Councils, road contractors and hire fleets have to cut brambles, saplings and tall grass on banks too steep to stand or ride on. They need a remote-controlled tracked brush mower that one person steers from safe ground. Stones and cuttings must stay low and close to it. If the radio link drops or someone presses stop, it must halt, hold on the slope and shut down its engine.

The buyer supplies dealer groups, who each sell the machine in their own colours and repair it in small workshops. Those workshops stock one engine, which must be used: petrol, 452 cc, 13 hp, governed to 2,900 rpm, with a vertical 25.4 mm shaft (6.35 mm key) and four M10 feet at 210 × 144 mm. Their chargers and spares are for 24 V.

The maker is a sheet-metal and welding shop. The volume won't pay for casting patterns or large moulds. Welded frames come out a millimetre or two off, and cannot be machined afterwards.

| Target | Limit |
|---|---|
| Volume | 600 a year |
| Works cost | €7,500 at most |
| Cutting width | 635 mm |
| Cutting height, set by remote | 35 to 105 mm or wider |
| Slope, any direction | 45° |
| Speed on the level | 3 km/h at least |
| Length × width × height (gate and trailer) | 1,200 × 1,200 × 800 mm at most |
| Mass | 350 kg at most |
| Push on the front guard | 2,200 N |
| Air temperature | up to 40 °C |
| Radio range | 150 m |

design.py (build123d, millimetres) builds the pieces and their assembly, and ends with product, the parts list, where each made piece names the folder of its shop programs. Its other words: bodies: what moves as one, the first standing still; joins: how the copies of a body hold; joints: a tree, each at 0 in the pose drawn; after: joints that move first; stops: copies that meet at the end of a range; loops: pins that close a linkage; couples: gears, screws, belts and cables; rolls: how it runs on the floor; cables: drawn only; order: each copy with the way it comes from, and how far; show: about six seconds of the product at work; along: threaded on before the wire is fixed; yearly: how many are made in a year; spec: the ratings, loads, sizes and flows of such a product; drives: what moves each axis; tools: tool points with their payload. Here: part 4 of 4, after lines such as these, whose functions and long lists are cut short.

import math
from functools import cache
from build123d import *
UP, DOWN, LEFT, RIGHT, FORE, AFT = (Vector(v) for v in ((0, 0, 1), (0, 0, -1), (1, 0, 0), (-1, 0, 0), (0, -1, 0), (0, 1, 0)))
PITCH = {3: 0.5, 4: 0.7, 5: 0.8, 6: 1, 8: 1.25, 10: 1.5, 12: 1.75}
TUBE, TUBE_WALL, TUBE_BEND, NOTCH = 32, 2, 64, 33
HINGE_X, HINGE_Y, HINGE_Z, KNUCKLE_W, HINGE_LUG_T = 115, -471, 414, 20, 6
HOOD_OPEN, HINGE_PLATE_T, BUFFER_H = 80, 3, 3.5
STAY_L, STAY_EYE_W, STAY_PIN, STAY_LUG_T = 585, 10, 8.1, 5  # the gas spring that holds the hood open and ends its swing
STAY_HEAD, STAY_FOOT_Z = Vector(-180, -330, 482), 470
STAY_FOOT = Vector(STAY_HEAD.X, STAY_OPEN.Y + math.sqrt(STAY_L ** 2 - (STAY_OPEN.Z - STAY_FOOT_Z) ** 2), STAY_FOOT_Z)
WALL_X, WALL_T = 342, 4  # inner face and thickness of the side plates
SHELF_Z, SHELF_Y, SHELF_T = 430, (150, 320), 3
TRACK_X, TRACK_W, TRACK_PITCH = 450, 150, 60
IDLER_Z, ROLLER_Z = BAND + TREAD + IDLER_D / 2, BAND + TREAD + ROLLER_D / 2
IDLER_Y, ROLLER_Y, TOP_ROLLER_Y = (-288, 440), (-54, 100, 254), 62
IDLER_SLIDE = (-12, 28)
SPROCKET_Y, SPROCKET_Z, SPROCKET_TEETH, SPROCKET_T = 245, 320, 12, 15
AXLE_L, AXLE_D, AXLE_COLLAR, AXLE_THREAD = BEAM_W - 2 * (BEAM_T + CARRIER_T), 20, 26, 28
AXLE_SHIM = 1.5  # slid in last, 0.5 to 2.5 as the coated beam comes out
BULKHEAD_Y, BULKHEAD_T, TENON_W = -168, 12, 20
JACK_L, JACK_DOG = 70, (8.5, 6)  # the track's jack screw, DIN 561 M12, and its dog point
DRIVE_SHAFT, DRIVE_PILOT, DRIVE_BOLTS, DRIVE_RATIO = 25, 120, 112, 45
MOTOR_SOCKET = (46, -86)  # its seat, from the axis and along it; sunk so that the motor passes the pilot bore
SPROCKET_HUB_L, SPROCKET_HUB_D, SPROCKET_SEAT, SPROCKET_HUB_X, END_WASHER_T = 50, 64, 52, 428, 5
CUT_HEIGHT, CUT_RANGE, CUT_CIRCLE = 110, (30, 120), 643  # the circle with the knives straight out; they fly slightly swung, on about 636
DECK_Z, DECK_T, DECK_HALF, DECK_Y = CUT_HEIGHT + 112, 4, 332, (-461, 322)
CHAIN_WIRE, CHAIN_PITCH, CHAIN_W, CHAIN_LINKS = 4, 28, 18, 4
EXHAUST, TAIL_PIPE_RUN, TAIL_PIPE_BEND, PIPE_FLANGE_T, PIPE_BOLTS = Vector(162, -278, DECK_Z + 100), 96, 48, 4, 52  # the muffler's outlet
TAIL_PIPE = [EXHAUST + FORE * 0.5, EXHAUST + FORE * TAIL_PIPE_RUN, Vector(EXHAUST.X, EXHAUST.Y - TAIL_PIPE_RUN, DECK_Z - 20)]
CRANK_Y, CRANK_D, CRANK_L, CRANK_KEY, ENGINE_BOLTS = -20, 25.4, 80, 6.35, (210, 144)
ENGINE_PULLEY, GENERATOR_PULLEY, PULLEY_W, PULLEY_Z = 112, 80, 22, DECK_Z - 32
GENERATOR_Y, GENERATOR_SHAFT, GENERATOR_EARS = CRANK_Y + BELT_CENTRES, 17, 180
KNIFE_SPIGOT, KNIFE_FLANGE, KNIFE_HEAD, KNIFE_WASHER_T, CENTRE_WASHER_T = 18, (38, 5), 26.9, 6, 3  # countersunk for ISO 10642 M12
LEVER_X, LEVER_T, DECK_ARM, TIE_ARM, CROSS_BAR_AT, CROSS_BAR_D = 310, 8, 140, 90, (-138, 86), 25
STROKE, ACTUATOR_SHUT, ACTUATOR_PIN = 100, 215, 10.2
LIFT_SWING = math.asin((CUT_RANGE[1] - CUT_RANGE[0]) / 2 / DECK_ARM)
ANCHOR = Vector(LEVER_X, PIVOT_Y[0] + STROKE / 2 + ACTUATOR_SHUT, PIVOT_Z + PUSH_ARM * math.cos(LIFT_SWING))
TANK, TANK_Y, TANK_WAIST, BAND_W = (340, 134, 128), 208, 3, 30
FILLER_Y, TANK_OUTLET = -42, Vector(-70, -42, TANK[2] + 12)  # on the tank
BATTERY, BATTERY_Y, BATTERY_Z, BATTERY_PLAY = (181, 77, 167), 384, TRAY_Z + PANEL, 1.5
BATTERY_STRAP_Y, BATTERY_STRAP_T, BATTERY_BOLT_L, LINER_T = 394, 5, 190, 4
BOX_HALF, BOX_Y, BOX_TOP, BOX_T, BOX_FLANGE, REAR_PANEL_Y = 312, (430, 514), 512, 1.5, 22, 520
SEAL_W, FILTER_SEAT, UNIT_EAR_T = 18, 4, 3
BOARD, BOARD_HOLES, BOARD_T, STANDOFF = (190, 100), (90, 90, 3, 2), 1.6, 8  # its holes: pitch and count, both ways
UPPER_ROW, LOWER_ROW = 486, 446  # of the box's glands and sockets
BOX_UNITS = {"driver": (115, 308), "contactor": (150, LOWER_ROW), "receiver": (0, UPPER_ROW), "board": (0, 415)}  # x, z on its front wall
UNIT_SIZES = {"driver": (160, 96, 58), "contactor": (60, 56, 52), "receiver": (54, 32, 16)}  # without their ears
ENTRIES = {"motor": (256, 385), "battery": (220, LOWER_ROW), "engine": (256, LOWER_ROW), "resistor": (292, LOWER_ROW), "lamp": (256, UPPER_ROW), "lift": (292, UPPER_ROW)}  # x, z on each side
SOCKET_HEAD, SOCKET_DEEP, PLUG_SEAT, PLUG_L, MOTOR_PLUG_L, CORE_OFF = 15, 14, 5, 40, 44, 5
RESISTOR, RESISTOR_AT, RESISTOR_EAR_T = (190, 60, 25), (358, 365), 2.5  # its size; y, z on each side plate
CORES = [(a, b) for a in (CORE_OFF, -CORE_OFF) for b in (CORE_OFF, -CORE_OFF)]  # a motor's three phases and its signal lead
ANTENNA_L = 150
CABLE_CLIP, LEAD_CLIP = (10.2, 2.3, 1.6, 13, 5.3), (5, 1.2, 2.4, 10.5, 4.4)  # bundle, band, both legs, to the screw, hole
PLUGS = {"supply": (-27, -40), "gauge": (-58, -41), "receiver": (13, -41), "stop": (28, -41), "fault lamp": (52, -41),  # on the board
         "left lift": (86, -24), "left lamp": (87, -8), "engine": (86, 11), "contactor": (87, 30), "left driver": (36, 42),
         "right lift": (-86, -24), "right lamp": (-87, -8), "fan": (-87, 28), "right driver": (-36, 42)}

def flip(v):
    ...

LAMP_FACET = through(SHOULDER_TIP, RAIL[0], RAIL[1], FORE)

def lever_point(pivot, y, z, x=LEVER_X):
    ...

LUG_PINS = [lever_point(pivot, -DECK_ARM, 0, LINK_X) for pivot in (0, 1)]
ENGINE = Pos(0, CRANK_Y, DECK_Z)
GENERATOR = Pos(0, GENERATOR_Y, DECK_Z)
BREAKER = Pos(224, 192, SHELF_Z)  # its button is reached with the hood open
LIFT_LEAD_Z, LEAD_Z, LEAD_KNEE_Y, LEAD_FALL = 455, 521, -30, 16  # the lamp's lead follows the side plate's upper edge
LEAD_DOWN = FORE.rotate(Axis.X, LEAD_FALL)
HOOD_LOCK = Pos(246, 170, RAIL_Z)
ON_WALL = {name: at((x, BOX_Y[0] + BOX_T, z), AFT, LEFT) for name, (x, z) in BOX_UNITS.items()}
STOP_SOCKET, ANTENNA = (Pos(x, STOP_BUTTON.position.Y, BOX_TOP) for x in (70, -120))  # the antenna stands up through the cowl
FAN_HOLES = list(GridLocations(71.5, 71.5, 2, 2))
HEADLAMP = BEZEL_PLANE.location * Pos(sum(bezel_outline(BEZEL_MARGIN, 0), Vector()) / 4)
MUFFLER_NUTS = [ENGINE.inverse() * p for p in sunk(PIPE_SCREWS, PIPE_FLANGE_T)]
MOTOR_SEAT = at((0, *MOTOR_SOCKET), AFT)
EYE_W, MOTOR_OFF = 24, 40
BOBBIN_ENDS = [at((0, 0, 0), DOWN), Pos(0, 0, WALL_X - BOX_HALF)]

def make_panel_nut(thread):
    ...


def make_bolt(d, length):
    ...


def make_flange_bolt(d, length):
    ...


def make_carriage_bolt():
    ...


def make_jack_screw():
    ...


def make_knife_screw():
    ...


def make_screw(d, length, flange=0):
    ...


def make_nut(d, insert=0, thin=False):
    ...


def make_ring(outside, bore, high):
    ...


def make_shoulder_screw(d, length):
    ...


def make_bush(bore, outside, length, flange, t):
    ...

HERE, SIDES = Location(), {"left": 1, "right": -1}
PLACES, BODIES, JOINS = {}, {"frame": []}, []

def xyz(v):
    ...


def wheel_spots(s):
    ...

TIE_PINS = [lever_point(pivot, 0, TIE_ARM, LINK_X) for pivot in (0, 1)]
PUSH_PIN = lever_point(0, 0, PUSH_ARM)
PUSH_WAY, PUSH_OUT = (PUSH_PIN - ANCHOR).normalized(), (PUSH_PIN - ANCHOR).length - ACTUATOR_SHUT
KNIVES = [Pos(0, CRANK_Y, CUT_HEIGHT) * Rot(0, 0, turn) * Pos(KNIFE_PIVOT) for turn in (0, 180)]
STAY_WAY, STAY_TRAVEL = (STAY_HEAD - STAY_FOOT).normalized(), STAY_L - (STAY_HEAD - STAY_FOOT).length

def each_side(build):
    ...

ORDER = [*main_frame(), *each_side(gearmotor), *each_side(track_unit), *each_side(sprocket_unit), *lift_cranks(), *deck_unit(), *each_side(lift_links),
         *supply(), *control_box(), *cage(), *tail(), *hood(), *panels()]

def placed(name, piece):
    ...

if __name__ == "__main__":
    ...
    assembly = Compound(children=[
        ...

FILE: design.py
        *placed("Link bush", make_bush(10, 12, 10, 18, 1)),  # Link bush
        *placed("Link pin", make_shoulder_screw(10, 12)),  # Link pin
        *placed("Actuator pin", make_shoulder_screw(10, 25)),  # Actuator pin
        *placed("Stay pin", make_shoulder_screw(8, 16)),  # Stay pin
        *placed("Pulley washer", make_ring(22, 6.6, 2)),  # Pulley washer
        *placed("Standoff", make_ring(4.2, 3, STANDOFF)),  # Standoff
        *placed("Centre bolt", make_bolt(11.1, 50.8)),  # Centre bolt
        *placed("Jack screw", make_jack_screw()),  # Jack screw
        *placed("Knife screw", make_knife_screw()),  # Knife screw
        *placed("Carriage bolt", make_carriage_bolt()),  # Carriage bolt
        *placed("Battery bolt", make_bolt(6, BATTERY_BOLT_L)),  # Battery bolt
        *placed("Knife washer", make_ring(30, 13, KNIFE_WASHER_T)),  # Knife washer
        *placed("Centre washer", make_ring(32, 11.9, CENTRE_WASHER_T)),  # Centre washer
        *placed("Axle shim", make_ring(AXLE_COLLAR, 13, AXLE_SHIM)),  # Axle shim
        *placed("Thin nut M8", make_nut(8, thin=True)),  # Thin nut M8
        *placed("Lock nut M6", make_nut(6, 1.8)),  # Lock nut M6
        *placed("Lock nut M8", make_nut(8, 2.4)),  # Lock nut M8
        *placed("Lock nut M10", make_nut(10, 3)),  # Lock nut M10
        *placed("Lock nut M12", make_nut(12, 3.6)),  # Lock nut M12
        *placed("Panel nut M12", make_panel_nut(12)),  # Panel nut M12
        *placed("Panel nut M16", make_panel_nut(16)),  # Panel nut M16
        *placed("Panel nut M19", make_panel_nut(19)),  # Panel nut M19
        *placed("Panel nut M20", make_panel_nut(20)),  # Panel nut M20
        *placed("Panel nut M22", make_panel_nut(22)),  # Panel nut M22
        *placed("Panel nut M30", make_panel_nut(30)),  # Panel nut M30
        *placed("Panel nut M40", make_panel_nut(40)),  # Panel nut M40
        *placed("Flange bolt M6x10", make_flange_bolt(6, 10)),  # Flange bolt M6x10
        *placed("Flange bolt M8x12", make_flange_bolt(8, 12)),  # Flange bolt M8x12
        *placed("Flange bolt M8x16", make_flange_bolt(8, 16)),  # Flange bolt M8x16
        *placed("Flange bolt M12x30", make_flange_bolt(12, 30)),  # Flange bolt M12x30
        *placed("Flange screw M6x8", make_screw(6, 8, 13.6)),  # Flange screw M6x8
        *placed("Flange screw M6x12", make_screw(6, 12, 13.6)),  # Flange screw M6x12
        *placed("Bolt M6x10", make_bolt(6, 10)),  # Bolt M6x10
        *placed("Bolt M8x45", make_bolt(8, 45)),  # Bolt M8x45
        *placed("Bolt M10x20", make_bolt(10, 20)),  # Bolt M10x20
        *placed("Bolt M10x25", make_bolt(10, 25)),  # Bolt M10x25
        *placed("Bolt M12x25", make_bolt(12, 25)),  # Bolt M12x25
        *placed("Bolt M12x30", make_bolt(12, 30)),  # Bolt M12x30
        *placed("Screw M3x6", make_screw(3, 6)),  # Screw M3x6
        *placed("Screw M4x6", make_screw(4, 6)),  # Screw M4x6
        *placed("Screw M4x8", make_screw(4, 8)),  # Screw M4x8
        *placed("Screw M4x10", make_screw(4, 10)),  # Screw M4x10
        *placed("Screw M4x16", make_screw(4, 16)),  # Screw M4x16
        *placed("Screw M5x10", make_screw(5, 10)),  # Screw M5x10
        *placed("Screw M5x12", make_screw(5, 12)),  # Screw M5x12
        *placed("Screw M6x8", make_screw(6, 8)),  # Screw M6x8
        *placed("Screw M6x10", make_screw(6, 10)),  # Screw M6x10
        *placed("Screw M6x12", make_screw(6, 12)),  # Screw M6x12
        *placed("Screw M6x16", make_screw(6, 16)),  # Screw M6x16
    ])

GREY, RED, BLACK, OLIVE, ZINC = "#565b60 paint", "#d8281c paint", "#1c1d1f paint", "#3f423e paint", "zinc steel"
STEEL, SHEET = "mild steel S235", "steel DC01"
MADE = {
    (STEEL, GREY): ["Side plate left", "Side plate right", "Cross tube", "Side rail", "Drive ring", "Shelf", "Tray", "Sill", "Anchor", "Strap pad", "Socket", "Pivot pin", "Outrigger",
                    "Hood knuckle", "Hinge plate", "Stay lug", "Stay bracket", "Cover post"],
    (SHEET, GREY): ["Shoulder left", "Shoulder right", "Hood", "Recess wall", "Top plate", "Cowl", "Rear panel", "Control box", "Battery cradle"],
    (STEEL, RED): ["Front hoop", "Rail left", "Rail right", "Top hoop", "Rear bow", "Hinge lug", "Cage tab", "Cage strap"],
    (SHEET, RED): ["Side panel", "Cover lid", "Tail lid"],
    (STEEL, OLIVE): ["Track beam", "Upright", "Strut", "Bulkhead", "Roller carrier"],
    (STEEL, BLACK): ["Grille frame", "Deck", "Deck lug", "Slotted lug", "Long rib", "Cross rib", "Jack lug", "Deflector", "Chain rail", "Flap strip", "Battery strap",
                     "Front lever", "Rear lever", "Lever hub", "Cross bar", "Tie rod", "Sprocket hub"],
    (SHEET, BLACK): ["Grille", "Top mesh", "Belt guard", "Guard nose", "Tank strap"],
    ("structural steel S355", BLACK): ["Sprocket", "Blade bar"],
    ("structural steel S355", ZINC): ["Yoke arm", "Yoke back"],
    ("steel C45", ZINC): ["Axle", "Blade hub"],
    ("steel C45", BLACK): ["Idler", "Roller"],
    (STEEL, ZINC): ["Axle spacer", "End washer", "Strap shim", "Chain rod", "Engine pulley", "Generator pulley"],
    ("stainless steel 430", "stainless steel"): ["Exhaust shield"],
    ("stainless steel 304", "stainless steel"): ["Tail pipe", "Pipe flange"],
    ("alloy steel 42CrMo4", "blackened steel"): ["Knife"],
    ("case-hardening steel 16MnCr5", "blackened steel"): ["Knife bush"],
    ("rubber EPDM", "black rubber"): ["Rear flap"],
    ("ASA", "#e6e6e8 plastic"): ["Engine cover", "Tail cover"],
    ("ASA", "#565b60 plastic"): ["Bezel left", "Bezel right"],
    ("FR4", "green"): ["Control board"],
}


def thread(d, start, end, male=False, pitch=None):
    return {"male": male, "d": d, "pitch": pitch or PITCH[d], "from": xyz(start), "to": xyz(end)}


def tapped(d, spots, deep):
    return [thread(d, p.position, p.position + p.z_axis.direction * deep) for p in spots]


def bought(name, material, finish, grams, threads=(), **more):
    return {"bought": name, "material": material, "finish": finish, "grams": grams, **({"threads": list(threads)} if threads else {}), **more}


def panel_device(name, d, grams, finish="black plastic"):
    return bought(name, "PA6", finish, grams, [thread(d, (0, 0, 0), (0, 0, -9), True, PANEL_PITCH[d])])


def connector(kind, name, d, grams):
    """A panel socket, and the plug whose coupling nut screws onto its head."""
    head, pitch = d - 4, PANEL_PITCH[d - 4]
    socket = panel_device(f"keyed panel socket M{d}, {name}", d, grams)
    socket["threads"].append(thread(head, (0, 0, PLUG_SEAT), (0, 0, SOCKET_HEAD), True, pitch))
    return {kind + " socket": socket, kind + " plug": bought(f"keyed cable plug with coupling nut M{head}, {name}", "PA6", "black plastic", grams, [thread(head, (0, 0, 0), (0, 0, 10.5), pitch=pitch)])}


PANEL_PITCH = {12: 1, 16: 1, 19: 1, 20: 1.5, 22: 1.5, 30: 1, 40: 1.5}
STOP = "emergency stop button 22 mm, head 40, 2 NC, twist release, IP65"
KEY_SWITCH = "key switch 22 mm, 24 V 10 A, IP65"
GAS_SPRING = f"gas spring with eyes 8/18, stroke 250, length {STAY_L}, 200 N"
GEARMOTOR = f"brushless gear motor 24 V 1200 W 3000 rpm, planetary gearbox {DRIVE_RATIO}:1, Hall sensors, 4 N m spring brake, socket, IP65"
PETROL_ENGINE = "petrol engine, four-stroke motor 452 cc 13 hp, vertical shaft, governed to 2900 rpm, 24 V starter, auto choke, pulse fuel pump, low-oil switch, muffler with spark arrester"
ALTERNATOR = "permanent-magnet generator 28 V DC 3000 W, with its own fan, rectifier and regulator, limited to 110 A"
PUSH_ROD = f"electric linear actuator 24 V, 2500 N, 6 mm/s, stroke {STROKE}, self-locking, end switches"
CAM_LOCK = "cam lock 19 x 20, cam 45, quarter turn"
SHOULDER_THREAD = [thread(8, (0, 0, 0), (0, 0, -13), True)]
DRIVE_END = SPROCKET_HUB_X + SPROCKET_HUB_L - 1 - WALL_X
BOUGHT = {
    "Track": bought(f"rubber track {TRACK_W} x {TRACK_PITCH}, steel cords and cores", "rubber", "#2a2826 rubber", 14000),
    "Reducer": bought(GEARMOTOR, "cast iron", BLACK, 4700),
    "Drive motor": bought(GEARMOTOR, "aluminium A380", BLACK, 7600, [thread(30, MOTOR_SEAT.position, MOTOR_SEAT.position + AFT * 10, True, 1.5)]),
    "Drive shaft": bought(GEARMOTOR, "steel C45", "steel", 900, tapped(10, [Pos(0, 0, DRIVE_END)], -24)),
    "Engine block": bought(PETROL_ENGINE, "aluminium A380", "aluminium", 21000, tapped(10, GridLocations(*ENGINE_BOLTS, 2, 2), 26)),
    "Engine shroud": bought(PETROL_ENGINE, "PP", "black plastic", 6500),
    "Muffler": bought(PETROL_ENGINE, "steel DC01", "blackened steel", 2000, tapped(6, MUFFLER_NUTS, -12)),
    "Crankshaft": bought(PETROL_ENGINE, "steel C45", "steel", 4500, [thread(11.1, (0, 0, -CRANK_L), (0, 0, 32 - CRANK_L), pitch=1.27)]),
    "Generator": bought(ALTERNATOR, "aluminium A380", "aluminium", 6000),
    "Generator rotor": bought(ALTERNATOR, "steel C45", "steel", 2200, tapped(6, [Pos(0, 0, PULLEY_Z + 0.5 - DECK_Z)], 15.5)),
    "Belt": bought("cogged narrow V-belt XPA 832 (13 x 10)", "rubber", "black rubber", 90),
    "Actuator": bought(PUSH_ROD, "aluminium 6061-T6", "aluminium", 1500),
    "Actuator rod": bought(PUSH_ROD, "stainless steel 304", "stainless steel", 300),
    "Stay tube": bought(GAS_SPRING, STEEL, BLACK, 182),
    "Stay rod": bought(GAS_SPRING, "steel C45", "chrome", 134),
    "Chain": bought(f"link chain {CHAIN_WIRE} x {CHAIN_PITCH}, {CHAIN_LINKS} links, zinc-plated", STEEL, ZINC, 32),
    "Tank": bought("petrol tank 5 L for slopes, with weighted pick-up hose and filter, and a cap with roll-over vent valve", "HDPE", "black plastic", 900),
    "Battery": bought("sealed lead-acid AGM starter battery 12 V 20 Ah, 181 x 77 x 167, with terminal boots", "ABS", "black plastic", 5900),
    "Driver": bought("brushless motor driver 24 V 60 A, 90 A peak, Hall inputs, brake output, brake chopper set to 29 V", "aluminium 6061-T6", "aluminium", 950),
    "Contactor": bought("DC contactor 200 A, coil 24 V with suppressor", "PA6", "black plastic", 380),
    "Brake resistor": bought("aluminium-housed brake resistor 1.2 ohm, 300 W, 700 W for a minute, IP65, with lead", "aluminium 6063-T6", "aluminium", 520),
    "Receiver": bought("radio receiver 2.4 GHz, 8 channels, 5 V, fail-safe", "ABS", "black plastic", 25),
    "Breaker": bought("surface-mount circuit breaker 48 V 150 A, manual reset, ignition-protected, IP67", "PBT-GF30", "black plastic", 130),
    "Fan": bought("fan 80 x 25, 24 V 4 W, with thread inserts", "PBT-GF30", "black plastic", 85, tapped(4, FAN_HOLES, 25)),
    "Vent filter": bought("louvred fan filter 80 with mat, IP54", "ABS", "black plastic", 30),
    "Stop button": panel_device(STOP, 22, 40, "red plastic"),
    "Stop contacts": bought(STOP, "PA6", "black plastic", 25),
    "Key switch": panel_device(KEY_SWITCH, 22, 40),
    "Key contacts": bought(KEY_SWITCH, "PA6", "black plastic", 30),
    "Battery gauge": panel_device("battery gauge 24 V, 30 mm", 30, 30),
    "Fault lamp": panel_device("pilot lamp LED 24 V, 12 mm", 12, 8, "red plastic"),
    "Antenna": panel_device(f"screw-mount whip antenna 2.4 GHz, {ANTENNA_L} long, sleeve dipole in its tip, M12, IP67, with lead", 12, 22),
    "Control fuse": panel_device("panel fuse holder 6.3 x 32 with fuse 10 A, IP67", 16, 14),
    "Charge fuse": panel_device("panel fuse holder 6.3 x 32 with fuse 5 A, IP67", 16, 14),
    "Charge socket": panel_device("charging socket GX16, 3 pins, 7 A, with cap", 16, 18, "chrome"),
    "Gland": panel_device("cable gland M20 x 1.5 for 6 to 12, nylon, IP68", 20, 11),
    "Motor gland": panel_device("cable gland M40 x 1.5 with insert 4 x 7, nylon, IP68", 40, 50),
    "Motor plug": bought("keyed cable plug with coupling nut M30, 3 poles of 70 A and 7 for signals, IP67", "PA6", "black plastic", 110, [thread(30, (0, 0, 0), (0, 0, 10.5), pitch=1.5)]),
    **connector("Lead", "2 poles, 10 A, IP68", 16, 10),
    **connector("Power", "4 poles, 30 A, IP68", 20, 22),
    **{f"Panel nut M{d}": bought(f"panel nut M{d} x {pitch}", "brass C360", "chrome", d // 3, [thread(d, (0, 0, 0), (0, 0, -5), pitch=pitch)]) for d, pitch in PANEL_PITCH.items()},
    "Lock barrel": bought(CAM_LOCK, "zinc", "chrome", 20, [thread(19, (0, 0, 0), (0, 0, -20), True, PANEL_PITCH[19])]),
    "Lock plug": bought(CAM_LOCK, "zinc", "chrome", 12),
    "Lock cam": bought(CAM_LOCK, STEEL, ZINC, 14),
    **{"Headlamp " + side: bought(f"LED lamp module 24 V 3 W, self-adhesive, IP67, {side}", "PC", "#17191b plastic", 30) for side in SIDES},
    "Reflector": bought("side marker reflector 70 x 40", "acrylic", "#34373a plastic", 20),
    "Tube plug": bought(f"ribbed soft tube plug {TUBE} x {TUBE_WALL}", "TPE", "black rubber", 8),
    "Box seal": bought(f"self-adhesive foam tape {SEAL_W} x 6, closed-cell EPDM, squeezed to 4", "foam", "black rubber", 28),
    "Strap liner": bought(f"self-adhesive foam tape {BAND_W} x 6, closed-cell EPDM, squeezed to {LINER_T}", "foam", "black rubber", 7),
    "Hood buffer": bought(f"rubber buffer 16 x 4 with stud M6 x 10, squeezed to {BUFFER_H}", "rubber", "black rubber", 4, [thread(6, (0, 0, 0), (0, 0, -10), True)]),
    "Box spacer": bought(f"rubber bobbin mount 20 x {WALL_X - BOX_HALF}, steel inserts M6 in both ends", "rubber", "black rubber", 22, tapped(6, BOBBIN_ENDS, -8)),
    "Cable clip": bought("P-clip 10 x 12 with rubber lining, DIN 3016", STEEL, ZINC, 7),
    "Lead clip": bought("P-clip 5 x 10, nylon", "PA6", "black plastic", 0.6),
    **{name + " key": bought(f"parallel key {size}", "steel C45", "steel", grams)
       for name, size, grams in (("Drive", "DIN 6885 A 8 x 7 x 40", 17), ("Engine", "1/4 x 1/4 x 2 1/2 inch", 20), ("Generator", "DIN 6885 A 5 x 5 x 20", 4))},
    **{f"Bearing {ring} ring": bought("sealed ball bearing 6204-2RS, 20 x 47 x 14", "bearing steel 100Cr6", "steel", grams) for ring, grams in (("outer", 74), ("inner", 34))},
    "Bore circlip": bought("retaining ring for bores, DIN 472, 47 x 1.75", "spring steel", "blackened steel", 7),
    "Shaft circlip": bought("retaining ring for shafts, DIN 471, 20 x 1.2", "spring steel", "blackened steel", 1.3),
    "Pivot bush": bought("flanged plain bush 20 x 23 x 16.5, flange 30, plastic", "acetal (POM)", "dark grey plastic", 3),
    "Link bush": bought("flanged plain bush 10 x 12 x 10, flange 18, plastic", "acetal (POM)", "dark grey plastic", 0.6),
    "Link pin": bought("shoulder screw 10 x 12, M8, ISO 7379, 12.9", "alloy steel 42CrMo4", "blackened steel", 22, SHOULDER_THREAD),
    "Actuator pin": bought("shoulder screw 10 x 25, M8, ISO 7379, 12.9", "alloy steel 42CrMo4", "blackened steel", 30, SHOULDER_THREAD),
    "Stay pin": bought("shoulder screw 8 x 16, M6, ISO 7379, 12.9", "alloy steel 42CrMo4", "blackened steel", 13, [thread(6, (0, 0, 0), (0, 0, -11), True)]),
    **{f"Flange bolt M{d}x{length}": bought(f"serrated flange bolt DIN 6921 M{d} x {length}, 8.8", "steel C45", ZINC, grams, [thread(d, (0, 0, 0), (0, 0, -length), True)])
       for d, length, grams in ((6, 10, 7), (8, 12, 14), (8, 16, 16), (12, 30, 48))},
    **{f"Flange screw M6x{length}": bought(f"flanged button screw ISO 7380-2 M6 x {length}, 10.9", "steel C45", ZINC, grams, [thread(6, (0, 0, 0), (0, 0, -length), True)])
       for length, grams in ((8, 4), (12, 5))},
    "Carriage bolt": bought("carriage bolt with short square neck, ISO 8678 M8 x 30, 8.8", "steel C45", ZINC, 19, [thread(8, (0, 0, -3), (0, 0, -30), True)]),
    "Battery bolt": bought(f"hexagon bolt DIN 931 M6 x {BATTERY_BOLT_L}, 8.8", "steel C45", ZINC, 45, [thread(6, (0, 0, 24 - BATTERY_BOLT_L), (0, 0, -BATTERY_BOLT_L), True)]),
    "Jack screw": bought(f"hexagon set screw with dog point, DIN 561 M12 x {JACK_L}, 8.8, with locking patch", "steel C45", ZINC, 75, [thread(12, (0, 0, 0), (0, 0, JACK_DOG[1] - JACK_L), True)]),
    "Knife screw": {"bought": "ISO10642 M12x40"},  # class 10.9
    "Knife washer": bought(f"heavy washer DIN 7349, 13 x 30 x {KNIFE_WASHER_T}, 200 HV", "steel C45", ZINC, 27),
    "Centre washer": bought(f"hardened washer 11.9 x 32 x {CENTRE_WASHER_T}, 300 HV", "steel C45", ZINC, 16),
    "Axle shim": bought(f"shim washer 13 x {AXLE_COLLAR} x {AXLE_SHIM}", STEEL, ZINC, 5),
    "Pulley washer": bought("washer ISO 7094 6.6 x 22 x 2", STEEL, ZINC, 5),
    "Centre bolt": bought("hexagon bolt 7/16-20 UNF x 2 inch, grade 8", "alloy steel 42CrMo4", ZINC, 50, [thread(11.1, (0, 0, 0), (0, 0, -50.8), True, 1.27)]),
    "Standoff": {"bought": f"STANDOFF M3x{STANDOFF}"},
    **{name: {"bought": f"{standard} {name.split()[-1]}", "finish": ZINC}
       for kind, standard in (("Bolt", "ISO4017"), ("Screw", "ISO7380"), ("Thin nut", "ISO4035"), ("Lock nut", "ISO7040"), ("Clinch nut", "CLINCH"))
       for name in PLACES if name.startswith(kind + " M")},
}


def hinge(name, on_body, moves, point, axis=LEFT, **more):
    return {"name": name, "type": "hinge", "on": on_body, "moves": moves, "at": xyz(point), "axis": xyz(axis), **more}


def pin(first, second, point):
    return {"between": [first, second], "at": xyz(point), "axis": [1, 0, 0]}


def on_side(s, point):
    return point if s > 0 else flip(point)


def tensioner(side, s, beam, bulkhead):
    """The jack screw, in the bulkhead's thread, pushes the yoke and the front idler along its slots; then the axle's bolts clamp it."""
    axle, jack, back = side + " front idler axle", side + " jack screw", round((IDLER_SLIDE[1] + 1) / PITCH[12] * 360)
    return [{"name": side + " idler slide", "type": "slide", "on": "frame", "moves": axle, "at": [s * TRACK_X, IDLER_Y[0], IDLER_Z], "axis": [0, 1, 0], "range": list(IDLER_SLIDE),
             "after": {jack: back}, "holds_by": [BODIES[axle][-1], beam]},
            {"name": jack, "type": "screw", "on": "frame", "moves": jack, "at": [s * TRACK_X, BULKHEAD_Y, IDLER_Z], "axis": [0, 1, 0], "pitch": PITCH[12], "range": [0, back],
             "holds_by": [BODIES[jack][0], bulkhead]}]


KNIFE_SWING = [-170, 106]  # until its wing meets the bar; rotation holds it out
LIFT_RANGE = [round(-PUSH_OUT, 2), round(STROKE - PUSH_OUT, 2)]
WHEELS = [(f"{side} {name}", place, f"Track-{k + 1}") for k, (side, s) in enumerate(SIDES.items()) for name, place in wheel_spots(s).items()]


def cable(d, *corners, finish="black rubber"):
    """A cable along corners, rounded to 3.3 diameters; a corner that a moving body carries ends in that body's name."""
    points, stations = [Vector(*tuple(c)[:3]) for c in corners], []
    ways = [(b - a).normalized() for a, b in zip(points, points[1:])]
    for k, (corner, here) in enumerate(zip(corners, points)):
        before, after, body = ways[max(k - 1, 0)], ways[min(k, len(ways) - 1)], (*corner, "frame")[3]
        back = 3.3 * d * math.tan(math.radians(before.get_angle(after) / 2))
        stations += [[body, xyz(here - before * back), xyz(before)], [body, xyz(here + after * back), xyz(after)]][:1 + (back > 0.1)]
    return {"d": d, "finish": finish, "through": stations}


def plug(name, y, aside=0):
    """The corners of a lead that leaves a plug on the board and rises to y."""
    top = (ON_WALL["board"] * Pos(*PLUGS[name], STANDOFF - BOX_T + BOARD_T + 8)).position + LEFT * aside
    return [tuple(top), (top.X, y, top.Z)]


MAIN, HEAVY, CORE, LEAD, PLUS = 10, 7.5, 7, LEAD_CLIP[0] - 0.2, {"finish": "red rubber"}  # 25 mm2; 16 mm2; 10 mm2; two cores of 0.75 mm2
(MOTOR_X, MOTOR_Z), MAINS_X, HARNESS_X, RESISTOR_X, LAMP_X, LIFT_X = ENTRIES["motor"], *(ENTRIES[name][0] for name in ("battery", "engine", "resistor", "lamp", "lift"))
CLIP_Z, FEED_X, WALL_RUN = SHELF_Z + CABLE_CLIP[0] / 2 + CABLE_CLIP[1], BREAKER.position.X + 12, WALL_X - LEAD_CLIP[0] / 2 - LEAD_CLIP[1]
POLE_X, POLE_Y, POLE_Z = BATTERY[0] / 2 + 74, BATTERY_Y - 26, BATTERY_Z + BATTERY[2] + 5
PLUG_Y, SOCKET_Y = BOX_Y[0] - PLUG_SEAT - PLUG_L, BOX_Y[0] + SOCKET_DEEP  # where the leads end, outside and inside the box
DRIVER_X, DRIVER_TOP = BOX_UNITS["driver"][0] + UNIT_SIZES["driver"][0] / 2, BOX_UNITS["driver"][1] + UNIT_SIZES["driver"][1] / 2
LUG_Z, STUD_Y, STUD_Z = POLE_Z + MAIN / 2, GENERATOR_Y - 77, DECK_Z + 124


def side_cables(side, s):
    lamp, lift, tail = HEADLAMP.position, ANCHOR + PUSH_WAY * 10 + UP * MOTOR_OFF, SPROCKET_Y + MOTOR_SOCKET[0] + MOTOR_PLUG_L
    mirrored = lambda *corners: [(s * x, *rest) for x, *rest in corners]
    to_lift, to_lamp, knee = plug(side + " lift", 496), plug(side + " lamp", 505), Vector(WALL_RUN, LEAD_KNEE_Y, LEAD_Z)
    return [
        *(cable(CORE, *mirrored(*((MOTOR_X + a, y, z) for y, z in ((tail, SPROCKET_Z + b), (365 - b, SPROCKET_Z + b), (365 - b, MOTOR_Z + b), (468 + b, MOTOR_Z + b), (468 + b, 325 - a))),
                                (DRIVER_X, 468 + b, 325 - a))) for a, b in CORES),
        cable(CORE, *mirrored((WALL_X - RESISTOR[2], RESISTOR_AT[0], LOWER_ROW), (RESISTOR_X, RESISTOR_AT[0], LOWER_ROW), (RESISTOR_X, PLUG_Y, LOWER_ROW))),
        cable(CORE, *mirrored((RESISTOR_X, SOCKET_Y, LOWER_ROW), (RESISTOR_X, 472, LOWER_ROW), (RESISTOR_X, 472, 282), (DRIVER_X, 472, 282))),
        cable(4, *plug(side + " driver", 472), *mirrored((18, 472, 362), (18, 472, 343), (35, 472, 343))),
        cable(LEAD, *to_lift, *mirrored((LIFT_X, 496, to_lift[0][2]), (LIFT_X, 496, UPPER_ROW), (LIFT_X, SOCKET_Y, UPPER_ROW))),
        cable(LEAD, *mirrored((LIFT_X, PLUG_Y, UPPER_ROW), (LIFT_X, 350, UPPER_ROW), (LIFT_X, 300, LIFT_LEAD_Z), (LIFT_X, 260, LIFT_LEAD_Z), (WALL_RUN, 200, LIFT_LEAD_Z),
                              (WALL_RUN, 140, LIFT_LEAD_Z), (lift.X, 80, lift.Z), (*lift, side + " actuator"))),
        cable(LEAD, *to_lamp, *mirrored((LAMP_X, 505, to_lamp[0][2]), (LAMP_X, 505, UPPER_ROW), (LAMP_X, SOCKET_Y, UPPER_ROW))),
        cable(LEAD, *mirrored((LAMP_X, PLUG_Y, UPPER_ROW), (LAMP_X, 368, UPPER_ROW), (LAMP_X, 368, LEAD_Z), (WALL_RUN, 368, LEAD_Z), knee, knee + LEAD_DOWN * 250,
                              lamp - LAMP_FACET.z_dir * 30, lamp)),
    ]


# Electrics
# 24 V rail: two 12 V 20 Ah batteries in series; the 150 A breaker is the first thing on their plus lead (25 mm2).
#   Behind it lie the starter, the generator (28 V DC, 110 A at most; its two 25 mm2 leads go to the starter's stud and to the engine, which has its own 25 mm2 earth),
#   the charging socket with its 5 A fuse, and the 200 A contactor, which feeds two drivers, each 60 A rated and 90 A peak (16 mm2).
#   From each driver three phases of 10 mm2 and one lead for Hall sensors and spring brake run to the plug on its motor.
#   Downhill each driver's chopper holds the rail to 29 V, and burns up to 700 W in its resistor on the side plate (2 x 2.5 mm2);
#   on steep descents the controller slows the tracks by the slope that its tilt sensor reads, so that each resistor stays within its continuous 300 W.
# Lift rail: through a 10 A fuse on the board and a relay that drops with the contactor. Each actuator (3.5 A) has two relays, a suppressor and a shunt;
#   the controller stops both as soon as their currents differ by 1 A.
# 24 V control rail: from the contactor's input through the 10 A panel fuse and the key switch to the board, which has a suppressor.
#   One relay each works the starter's solenoid, the ignition and the headlamps (0.25 A); fan, gauge and fault lamp hang on the same rail.
#   On the board, only leads of the same pin-out share a plug's series and pin count.
# 5 V rail: the board's switching regulator, 1 A, for the controller, its tilt sensor and the radio receiver; the controller sends speed, direction and enable to each driver.
# Stop: the button's contact lies in series with the coils of the contactor and of the lift, starter and ignition relays. Opened, or with the radio lost,
#   drivers and lift lose power, the brakes close and the ignition is earthed.
CABLES = [
    *each_side(side_cables),
    cable(MAIN, (BATTERY[0] - POLE_X, POLE_Y, LUG_Z), (POLE_X - BATTERY[0], POLE_Y, LUG_Z)),  # battery to battery
    cable(MAIN, (POLE_X, POLE_Y, POLE_Z), (POLE_X, POLE_Y, 460), (FEED_X - 24, 260, 452), (FEED_X - 24, 213, 452), **PLUS),  # battery to breaker
    cable(MAIN, (FEED_X, 213, 452), (FEED_X, 240, 452), (MAINS_X, 320, LOWER_ROW), (MAINS_X, 474, LOWER_ROW), (180, 474, LOWER_ROW), **PLUS),  # breaker to contactor
    cable(MAIN, (140, 460, LOWER_ROW - 28), (140, 460, DRIVER_TOP), **PLUS),  # contactor to the drivers
    cable(HEAVY, (35, 455, 315), (-35, 455, 315), **PLUS),
    cable(MAIN, (-POLE_X, POLE_Y, LUG_Z), (-MAINS_X, POLE_Y, LOWER_ROW), (-MAINS_X, 474, LOWER_ROW), (-150, 474, LOWER_ROW), (-150, 474, DRIVER_TOP)),  # minus: battery, drivers
    cable(HEAVY, (-35, 455, 282), (35, 455, 282)),
    cable(MAIN, (FEED_X, 171, 452), (FEED_X, -30, 452), (FEED_X, -30, 352, "deck"), (200, 52, 352, "deck"), (154, 52, 352, "deck"), **PLUS),  # breaker to starter
    cable(MAIN, (14, STUD_Y, STUD_Z, "deck"), (122, STUD_Y, STUD_Z, "deck"), (122, 84, STUD_Z, "deck"), **PLUS),  # generator to starter
    cable(MAIN, (-14, STUD_Y, STUD_Z, "deck"), (-60, STUD_Y, STUD_Z, "deck"), (-60, 75, STUD_Z, "deck")),  # generator to engine
    cable(MAIN, (-POLE_X, POLE_Y, LUG_Z), (-185, 335, CLIP_Z + 3), (-HARNESS_X, 305, CLIP_Z), (-HARNESS_X, -80, CLIP_Z), (-HARNESS_X, -80, 300, "deck"), (-170, -20, 300, "deck"),
          (-112, -20, 300, "deck")),  # earth
    cable(5, *plug("engine", 492), (HARNESS_X, 492, 404), (HARNESS_X, 492, LOWER_ROW), (HARNESS_X, SOCKET_Y, LOWER_ROW)),  # solenoid, ignition and oil switch
    cable(MAIN, (HARNESS_X, PLUG_Y, LOWER_ROW), (HARNESS_X, 340, LOWER_ROW), (HARNESS_X, 290, CLIP_Z), (HARNESS_X, -70, CLIP_Z), (HARNESS_X, -70, 330, "deck"), (112, -20, 330, "deck")),  # in conduit
    cable(LEAD, (10, 475, 580), (70, 475, 580), (70, 475, BOX_TOP + PLUG_SEAT + PLUG_L)),  # stop button
    cable(3, (70, 475, BOX_TOP - SOCKET_DEEP), (70, 475, 476), *reversed(plug("stop", 475))),
    cable(3, *plug("receiver", 470), (13, 470, UPPER_ROW), (13, 447.5, UPPER_ROW)),
    cable(2, (-20, 447.5, 490), (-20, 455, 490), (ANTENNA.position.X, 455, 490), ANTENNA.position + DOWN * 22, ANTENNA.position + DOWN * 12),  # receiver to antenna
    cable(3, *plug("contactor", 466), (105, 466, 430), (120, 466, 430)),
    cable(3, *plug("gauge", 470), (-80, 470, UPPER_ROW), (-80, 494, UPPER_ROW)),
    cable(3, *plug("fault lamp", 466), (40, 466, UPPER_ROW), (40, 496, UPPER_ROW)),
    cable(3, *plug("fan", 500), (-120, 500, 340), (-160, 500, 340)),
    cable(3, (130, 464, 474), (130, 464, UPPER_ROW), (110, 464, UPPER_ROW), (110, 480, UPPER_ROW), **PLUS),  # contactor's input, fuse, key switch, board, minus
    cable(3, (102, 488, UPPER_ROW), (90, 488, 500), (-120, 488, 505), (-135, 488, 500), **PLUS),
    cable(3, *plug("supply", 462, -4), (-150, 462, UPPER_ROW), (-150, 475, UPPER_ROW), **PLUS),
    cable(3, *plug("supply", 482), (-27, 482, 375), (-60, 482, 375), (-60, 482, DRIVER_TOP)),
    cable(3, (170, 464, 474), (170, 464, UPPER_ROW), (150, 464, UPPER_ROW), (150, 480, UPPER_ROW), **PLUS),  # contactor's input, fuse, charging socket, minus
    cable(3, (158, 492, UPPER_ROW), (207, 492, UPPER_ROW), (207, 506, UPPER_ROW), **PLUS),
    cable(3, (213, 506, UPPER_ROW), (213, 485, UPPER_ROW), (213, 485, 345), (DRIVER_X, 485, 345)),
    cable(9, TANK_OUTLET + (-22, TANK_Y, SHELF_Z), (-155, TANK_Y + TANK_OUTLET.Y, SHELF_Z + TANK_OUTLET.Z), (-155, 100, SHELF_Z + TANK_OUTLET.Z), (-155, 100, 430), (-190, 30, 345),
          (-185, -60, 345, "deck"), (-160, -110, 400, "deck"), (-160, CRANK_Y - 132, 400, "deck"), finish="#b08a2e rubber"),
]

product = {
    "name": "Remote-controlled tracked brush mower",
    "yearly": 600,
    "pieces": {**{name: {"folder": name.lower().replace(" ", "_"), "material": material, "finish": finish} for (material, finish), names in MADE.items() for name in names}, **BOUGHT},
    "bodies": BODIES,
    "joins": JOINS,
    "joints": [
        *(hinge(side + " track", "frame", side + " sprocket", (s * TRACK_X, SPROCKET_Y, SPROCKET_Z)) for side, s in SIDES.items()),
        *(joint for k, (side, s) in enumerate(SIDES.items(), 1) for joint in tensioner(side, s, f"Track beam-{k}", f"Bulkhead-{k}")),
        *(hinge(name, name + " axle" if "front" in name else "frame", name, place.position) for name, place, _ in WHEELS),
        hinge("front levers", "frame", "front levers", lever_point(0, 0, 0, 0)),
        *(joint for side, s in SIDES.items() for joint in (
            hinge(side + " rear lever", "frame", side + " rear lever", on_side(s, lever_point(1, 0, 0))),
            hinge(side + " tie rod", "front levers", side + " tie rod", on_side(s, TIE_PINS[0])),
            hinge(side + " actuator", "frame", side + " actuator", on_side(s, ANCHOR)),
            {"name": side + " lift", "type": "slide", "on": side + " actuator", "moves": side + " push rod", "at": xyz(on_side(s, ANCHOR)), "axis": xyz(PUSH_WAY), "range": LIFT_RANGE})),
        hinge("deck", "left rear lever", "deck", LUG_PINS[1]),
        hinge("cutter", "deck", "cutter", ENGINE.position, DOWN),
        hinge("generator", "deck", "generator rotor", GENERATOR.position, DOWN),
        *(hinge(f"knife {k + 1}", "cutter", f"knife {k + 1}", place.position, UP, range=KNIFE_SWING, holds_by="load") for k, place in enumerate(KNIVES)),
        hinge("lock", "hood", "lock", HOOD_LOCK.position, UP, range=[0, 90], holds_by=["Lock barrel-1", "Lock plug-1"]),
        hinge("hood", "frame", "hood", (0, HINGE_Y, HINGE_Z), range=[0, HOOD_OPEN], after={"lock": 90}, holds_by=["Stay tube-1", "Stay rod-1"]),
        hinge("stay foot", "frame", "stay rod", STAY_FOOT),
        {"name": "stay", "type": "slide", "on": "stay rod", "moves": "stay tube", "at": xyz(STAY_FOOT), "axis": xyz(STAY_WAY), "range": [0, round(STAY_TRAVEL, 2)], "after": {"lock": 90}},
    ],
    "stops": [{"joint": "hood", "at": HOOD_OPEN, "between": ["Stay tube-1", "Stay rod-1"]}],

    "loops": [
        *(loop for side, s in SIDES.items() for loop in (
            pin(side + " push rod", "front levers", on_side(s, PUSH_PIN)),
            pin(side + " tie rod", side + " rear lever", on_side(s, TIE_PINS[1])),
            {**pin("deck", "front levers", on_side(s, LUG_PINS[0])), "type": "slot", "along": [0, 1, 0]})),
        pin("deck", "right rear lever", flip(LUG_PINS[1])),
        pin("stay tube", "hood", STAY_HEAD),
    ],
    "couples": [
        *({"follows": name, "drive": name.split()[0] + " track", "between": [BODIES[name][0], "Sprocket-" + track[-1]], "belt": track} for name, _, track in WHEELS),
        {"follows": "generator", "drive": "cutter", "between": ["Generator pulley-1", "Engine pulley-1"], "belt": "Belt-1"},
    ],
    "drives": [
        *(drive for k, side in enumerate(SIDES, 1) for drive in (
            {"joint": side + " track", "by": [f"Reducer-{k}", f"Drive shaft-{k}"], "rated": 154, "peak": 190, "speed": 400, "brake": True},
            {"joint": side + " lift", "by": [f"Actuator-{k}", f"Actuator rod-{k}"], "rated": 2500, "peak": 2500, "speed": 6, "brake": True})),
        {"joint": "cutter", "by": ["Engine block-1", "Crankshaft-1"], "rated": 25, "peak": 29, "speed": 17400},
    ],
    "tools": [{"on": "Blade bar-1", "at": [0, CRANK_Y, CUT_HEIGHT], "payload_kg": 0}],
    "rolls": {"along": [0, -1, 0], "wheels": [[name, BODIES[name][0]] for name, _, _ in WHEELS if "rear" in name], "driven_by": "left rear idler"},
    "cables": CABLES,
    "order": ORDER,
    "show": [
        {"move": {"left lift": 70, "cutter": 720}, "seconds": 1.5},
        {"move": {"left track": 240, "right track": 240, "cutter": 2160}, "seconds": 2, "steady": True},
        {"move": {"left track": 0, "right track": 0, "cutter": 3240}, "seconds": 1.5, "steady": True},
        {"move": {"left lift": 0, "cutter": 3600}, "seconds": 1},
    ],
    "spec": {
        "size": [1050, 1040, 690], "grams": 293000, "volts": 24,
        "work": [{"drive": "left lift", "by": "motor", "out": "front levers", "travel": math.floor(math.degrees(2 * LIFT_SWING)), "newtons": 750 * DECK_ARM, "rated": 2500}],
        "flows": [{"of": "exhaust gas", "in": xyz(EXHAUST + FORE * 5), "out": xyz(TAIL_PIPE[-1] + UP * 5), "bore": 25}],
        "loads": [{"joint": "left track", "newton_metres": 190}, {"joint": "cutter", "newton_metres": 29}, {"on": "Front hoop-1", "newtons": 2200, "way": [0, 1, 0]}],
    },
}
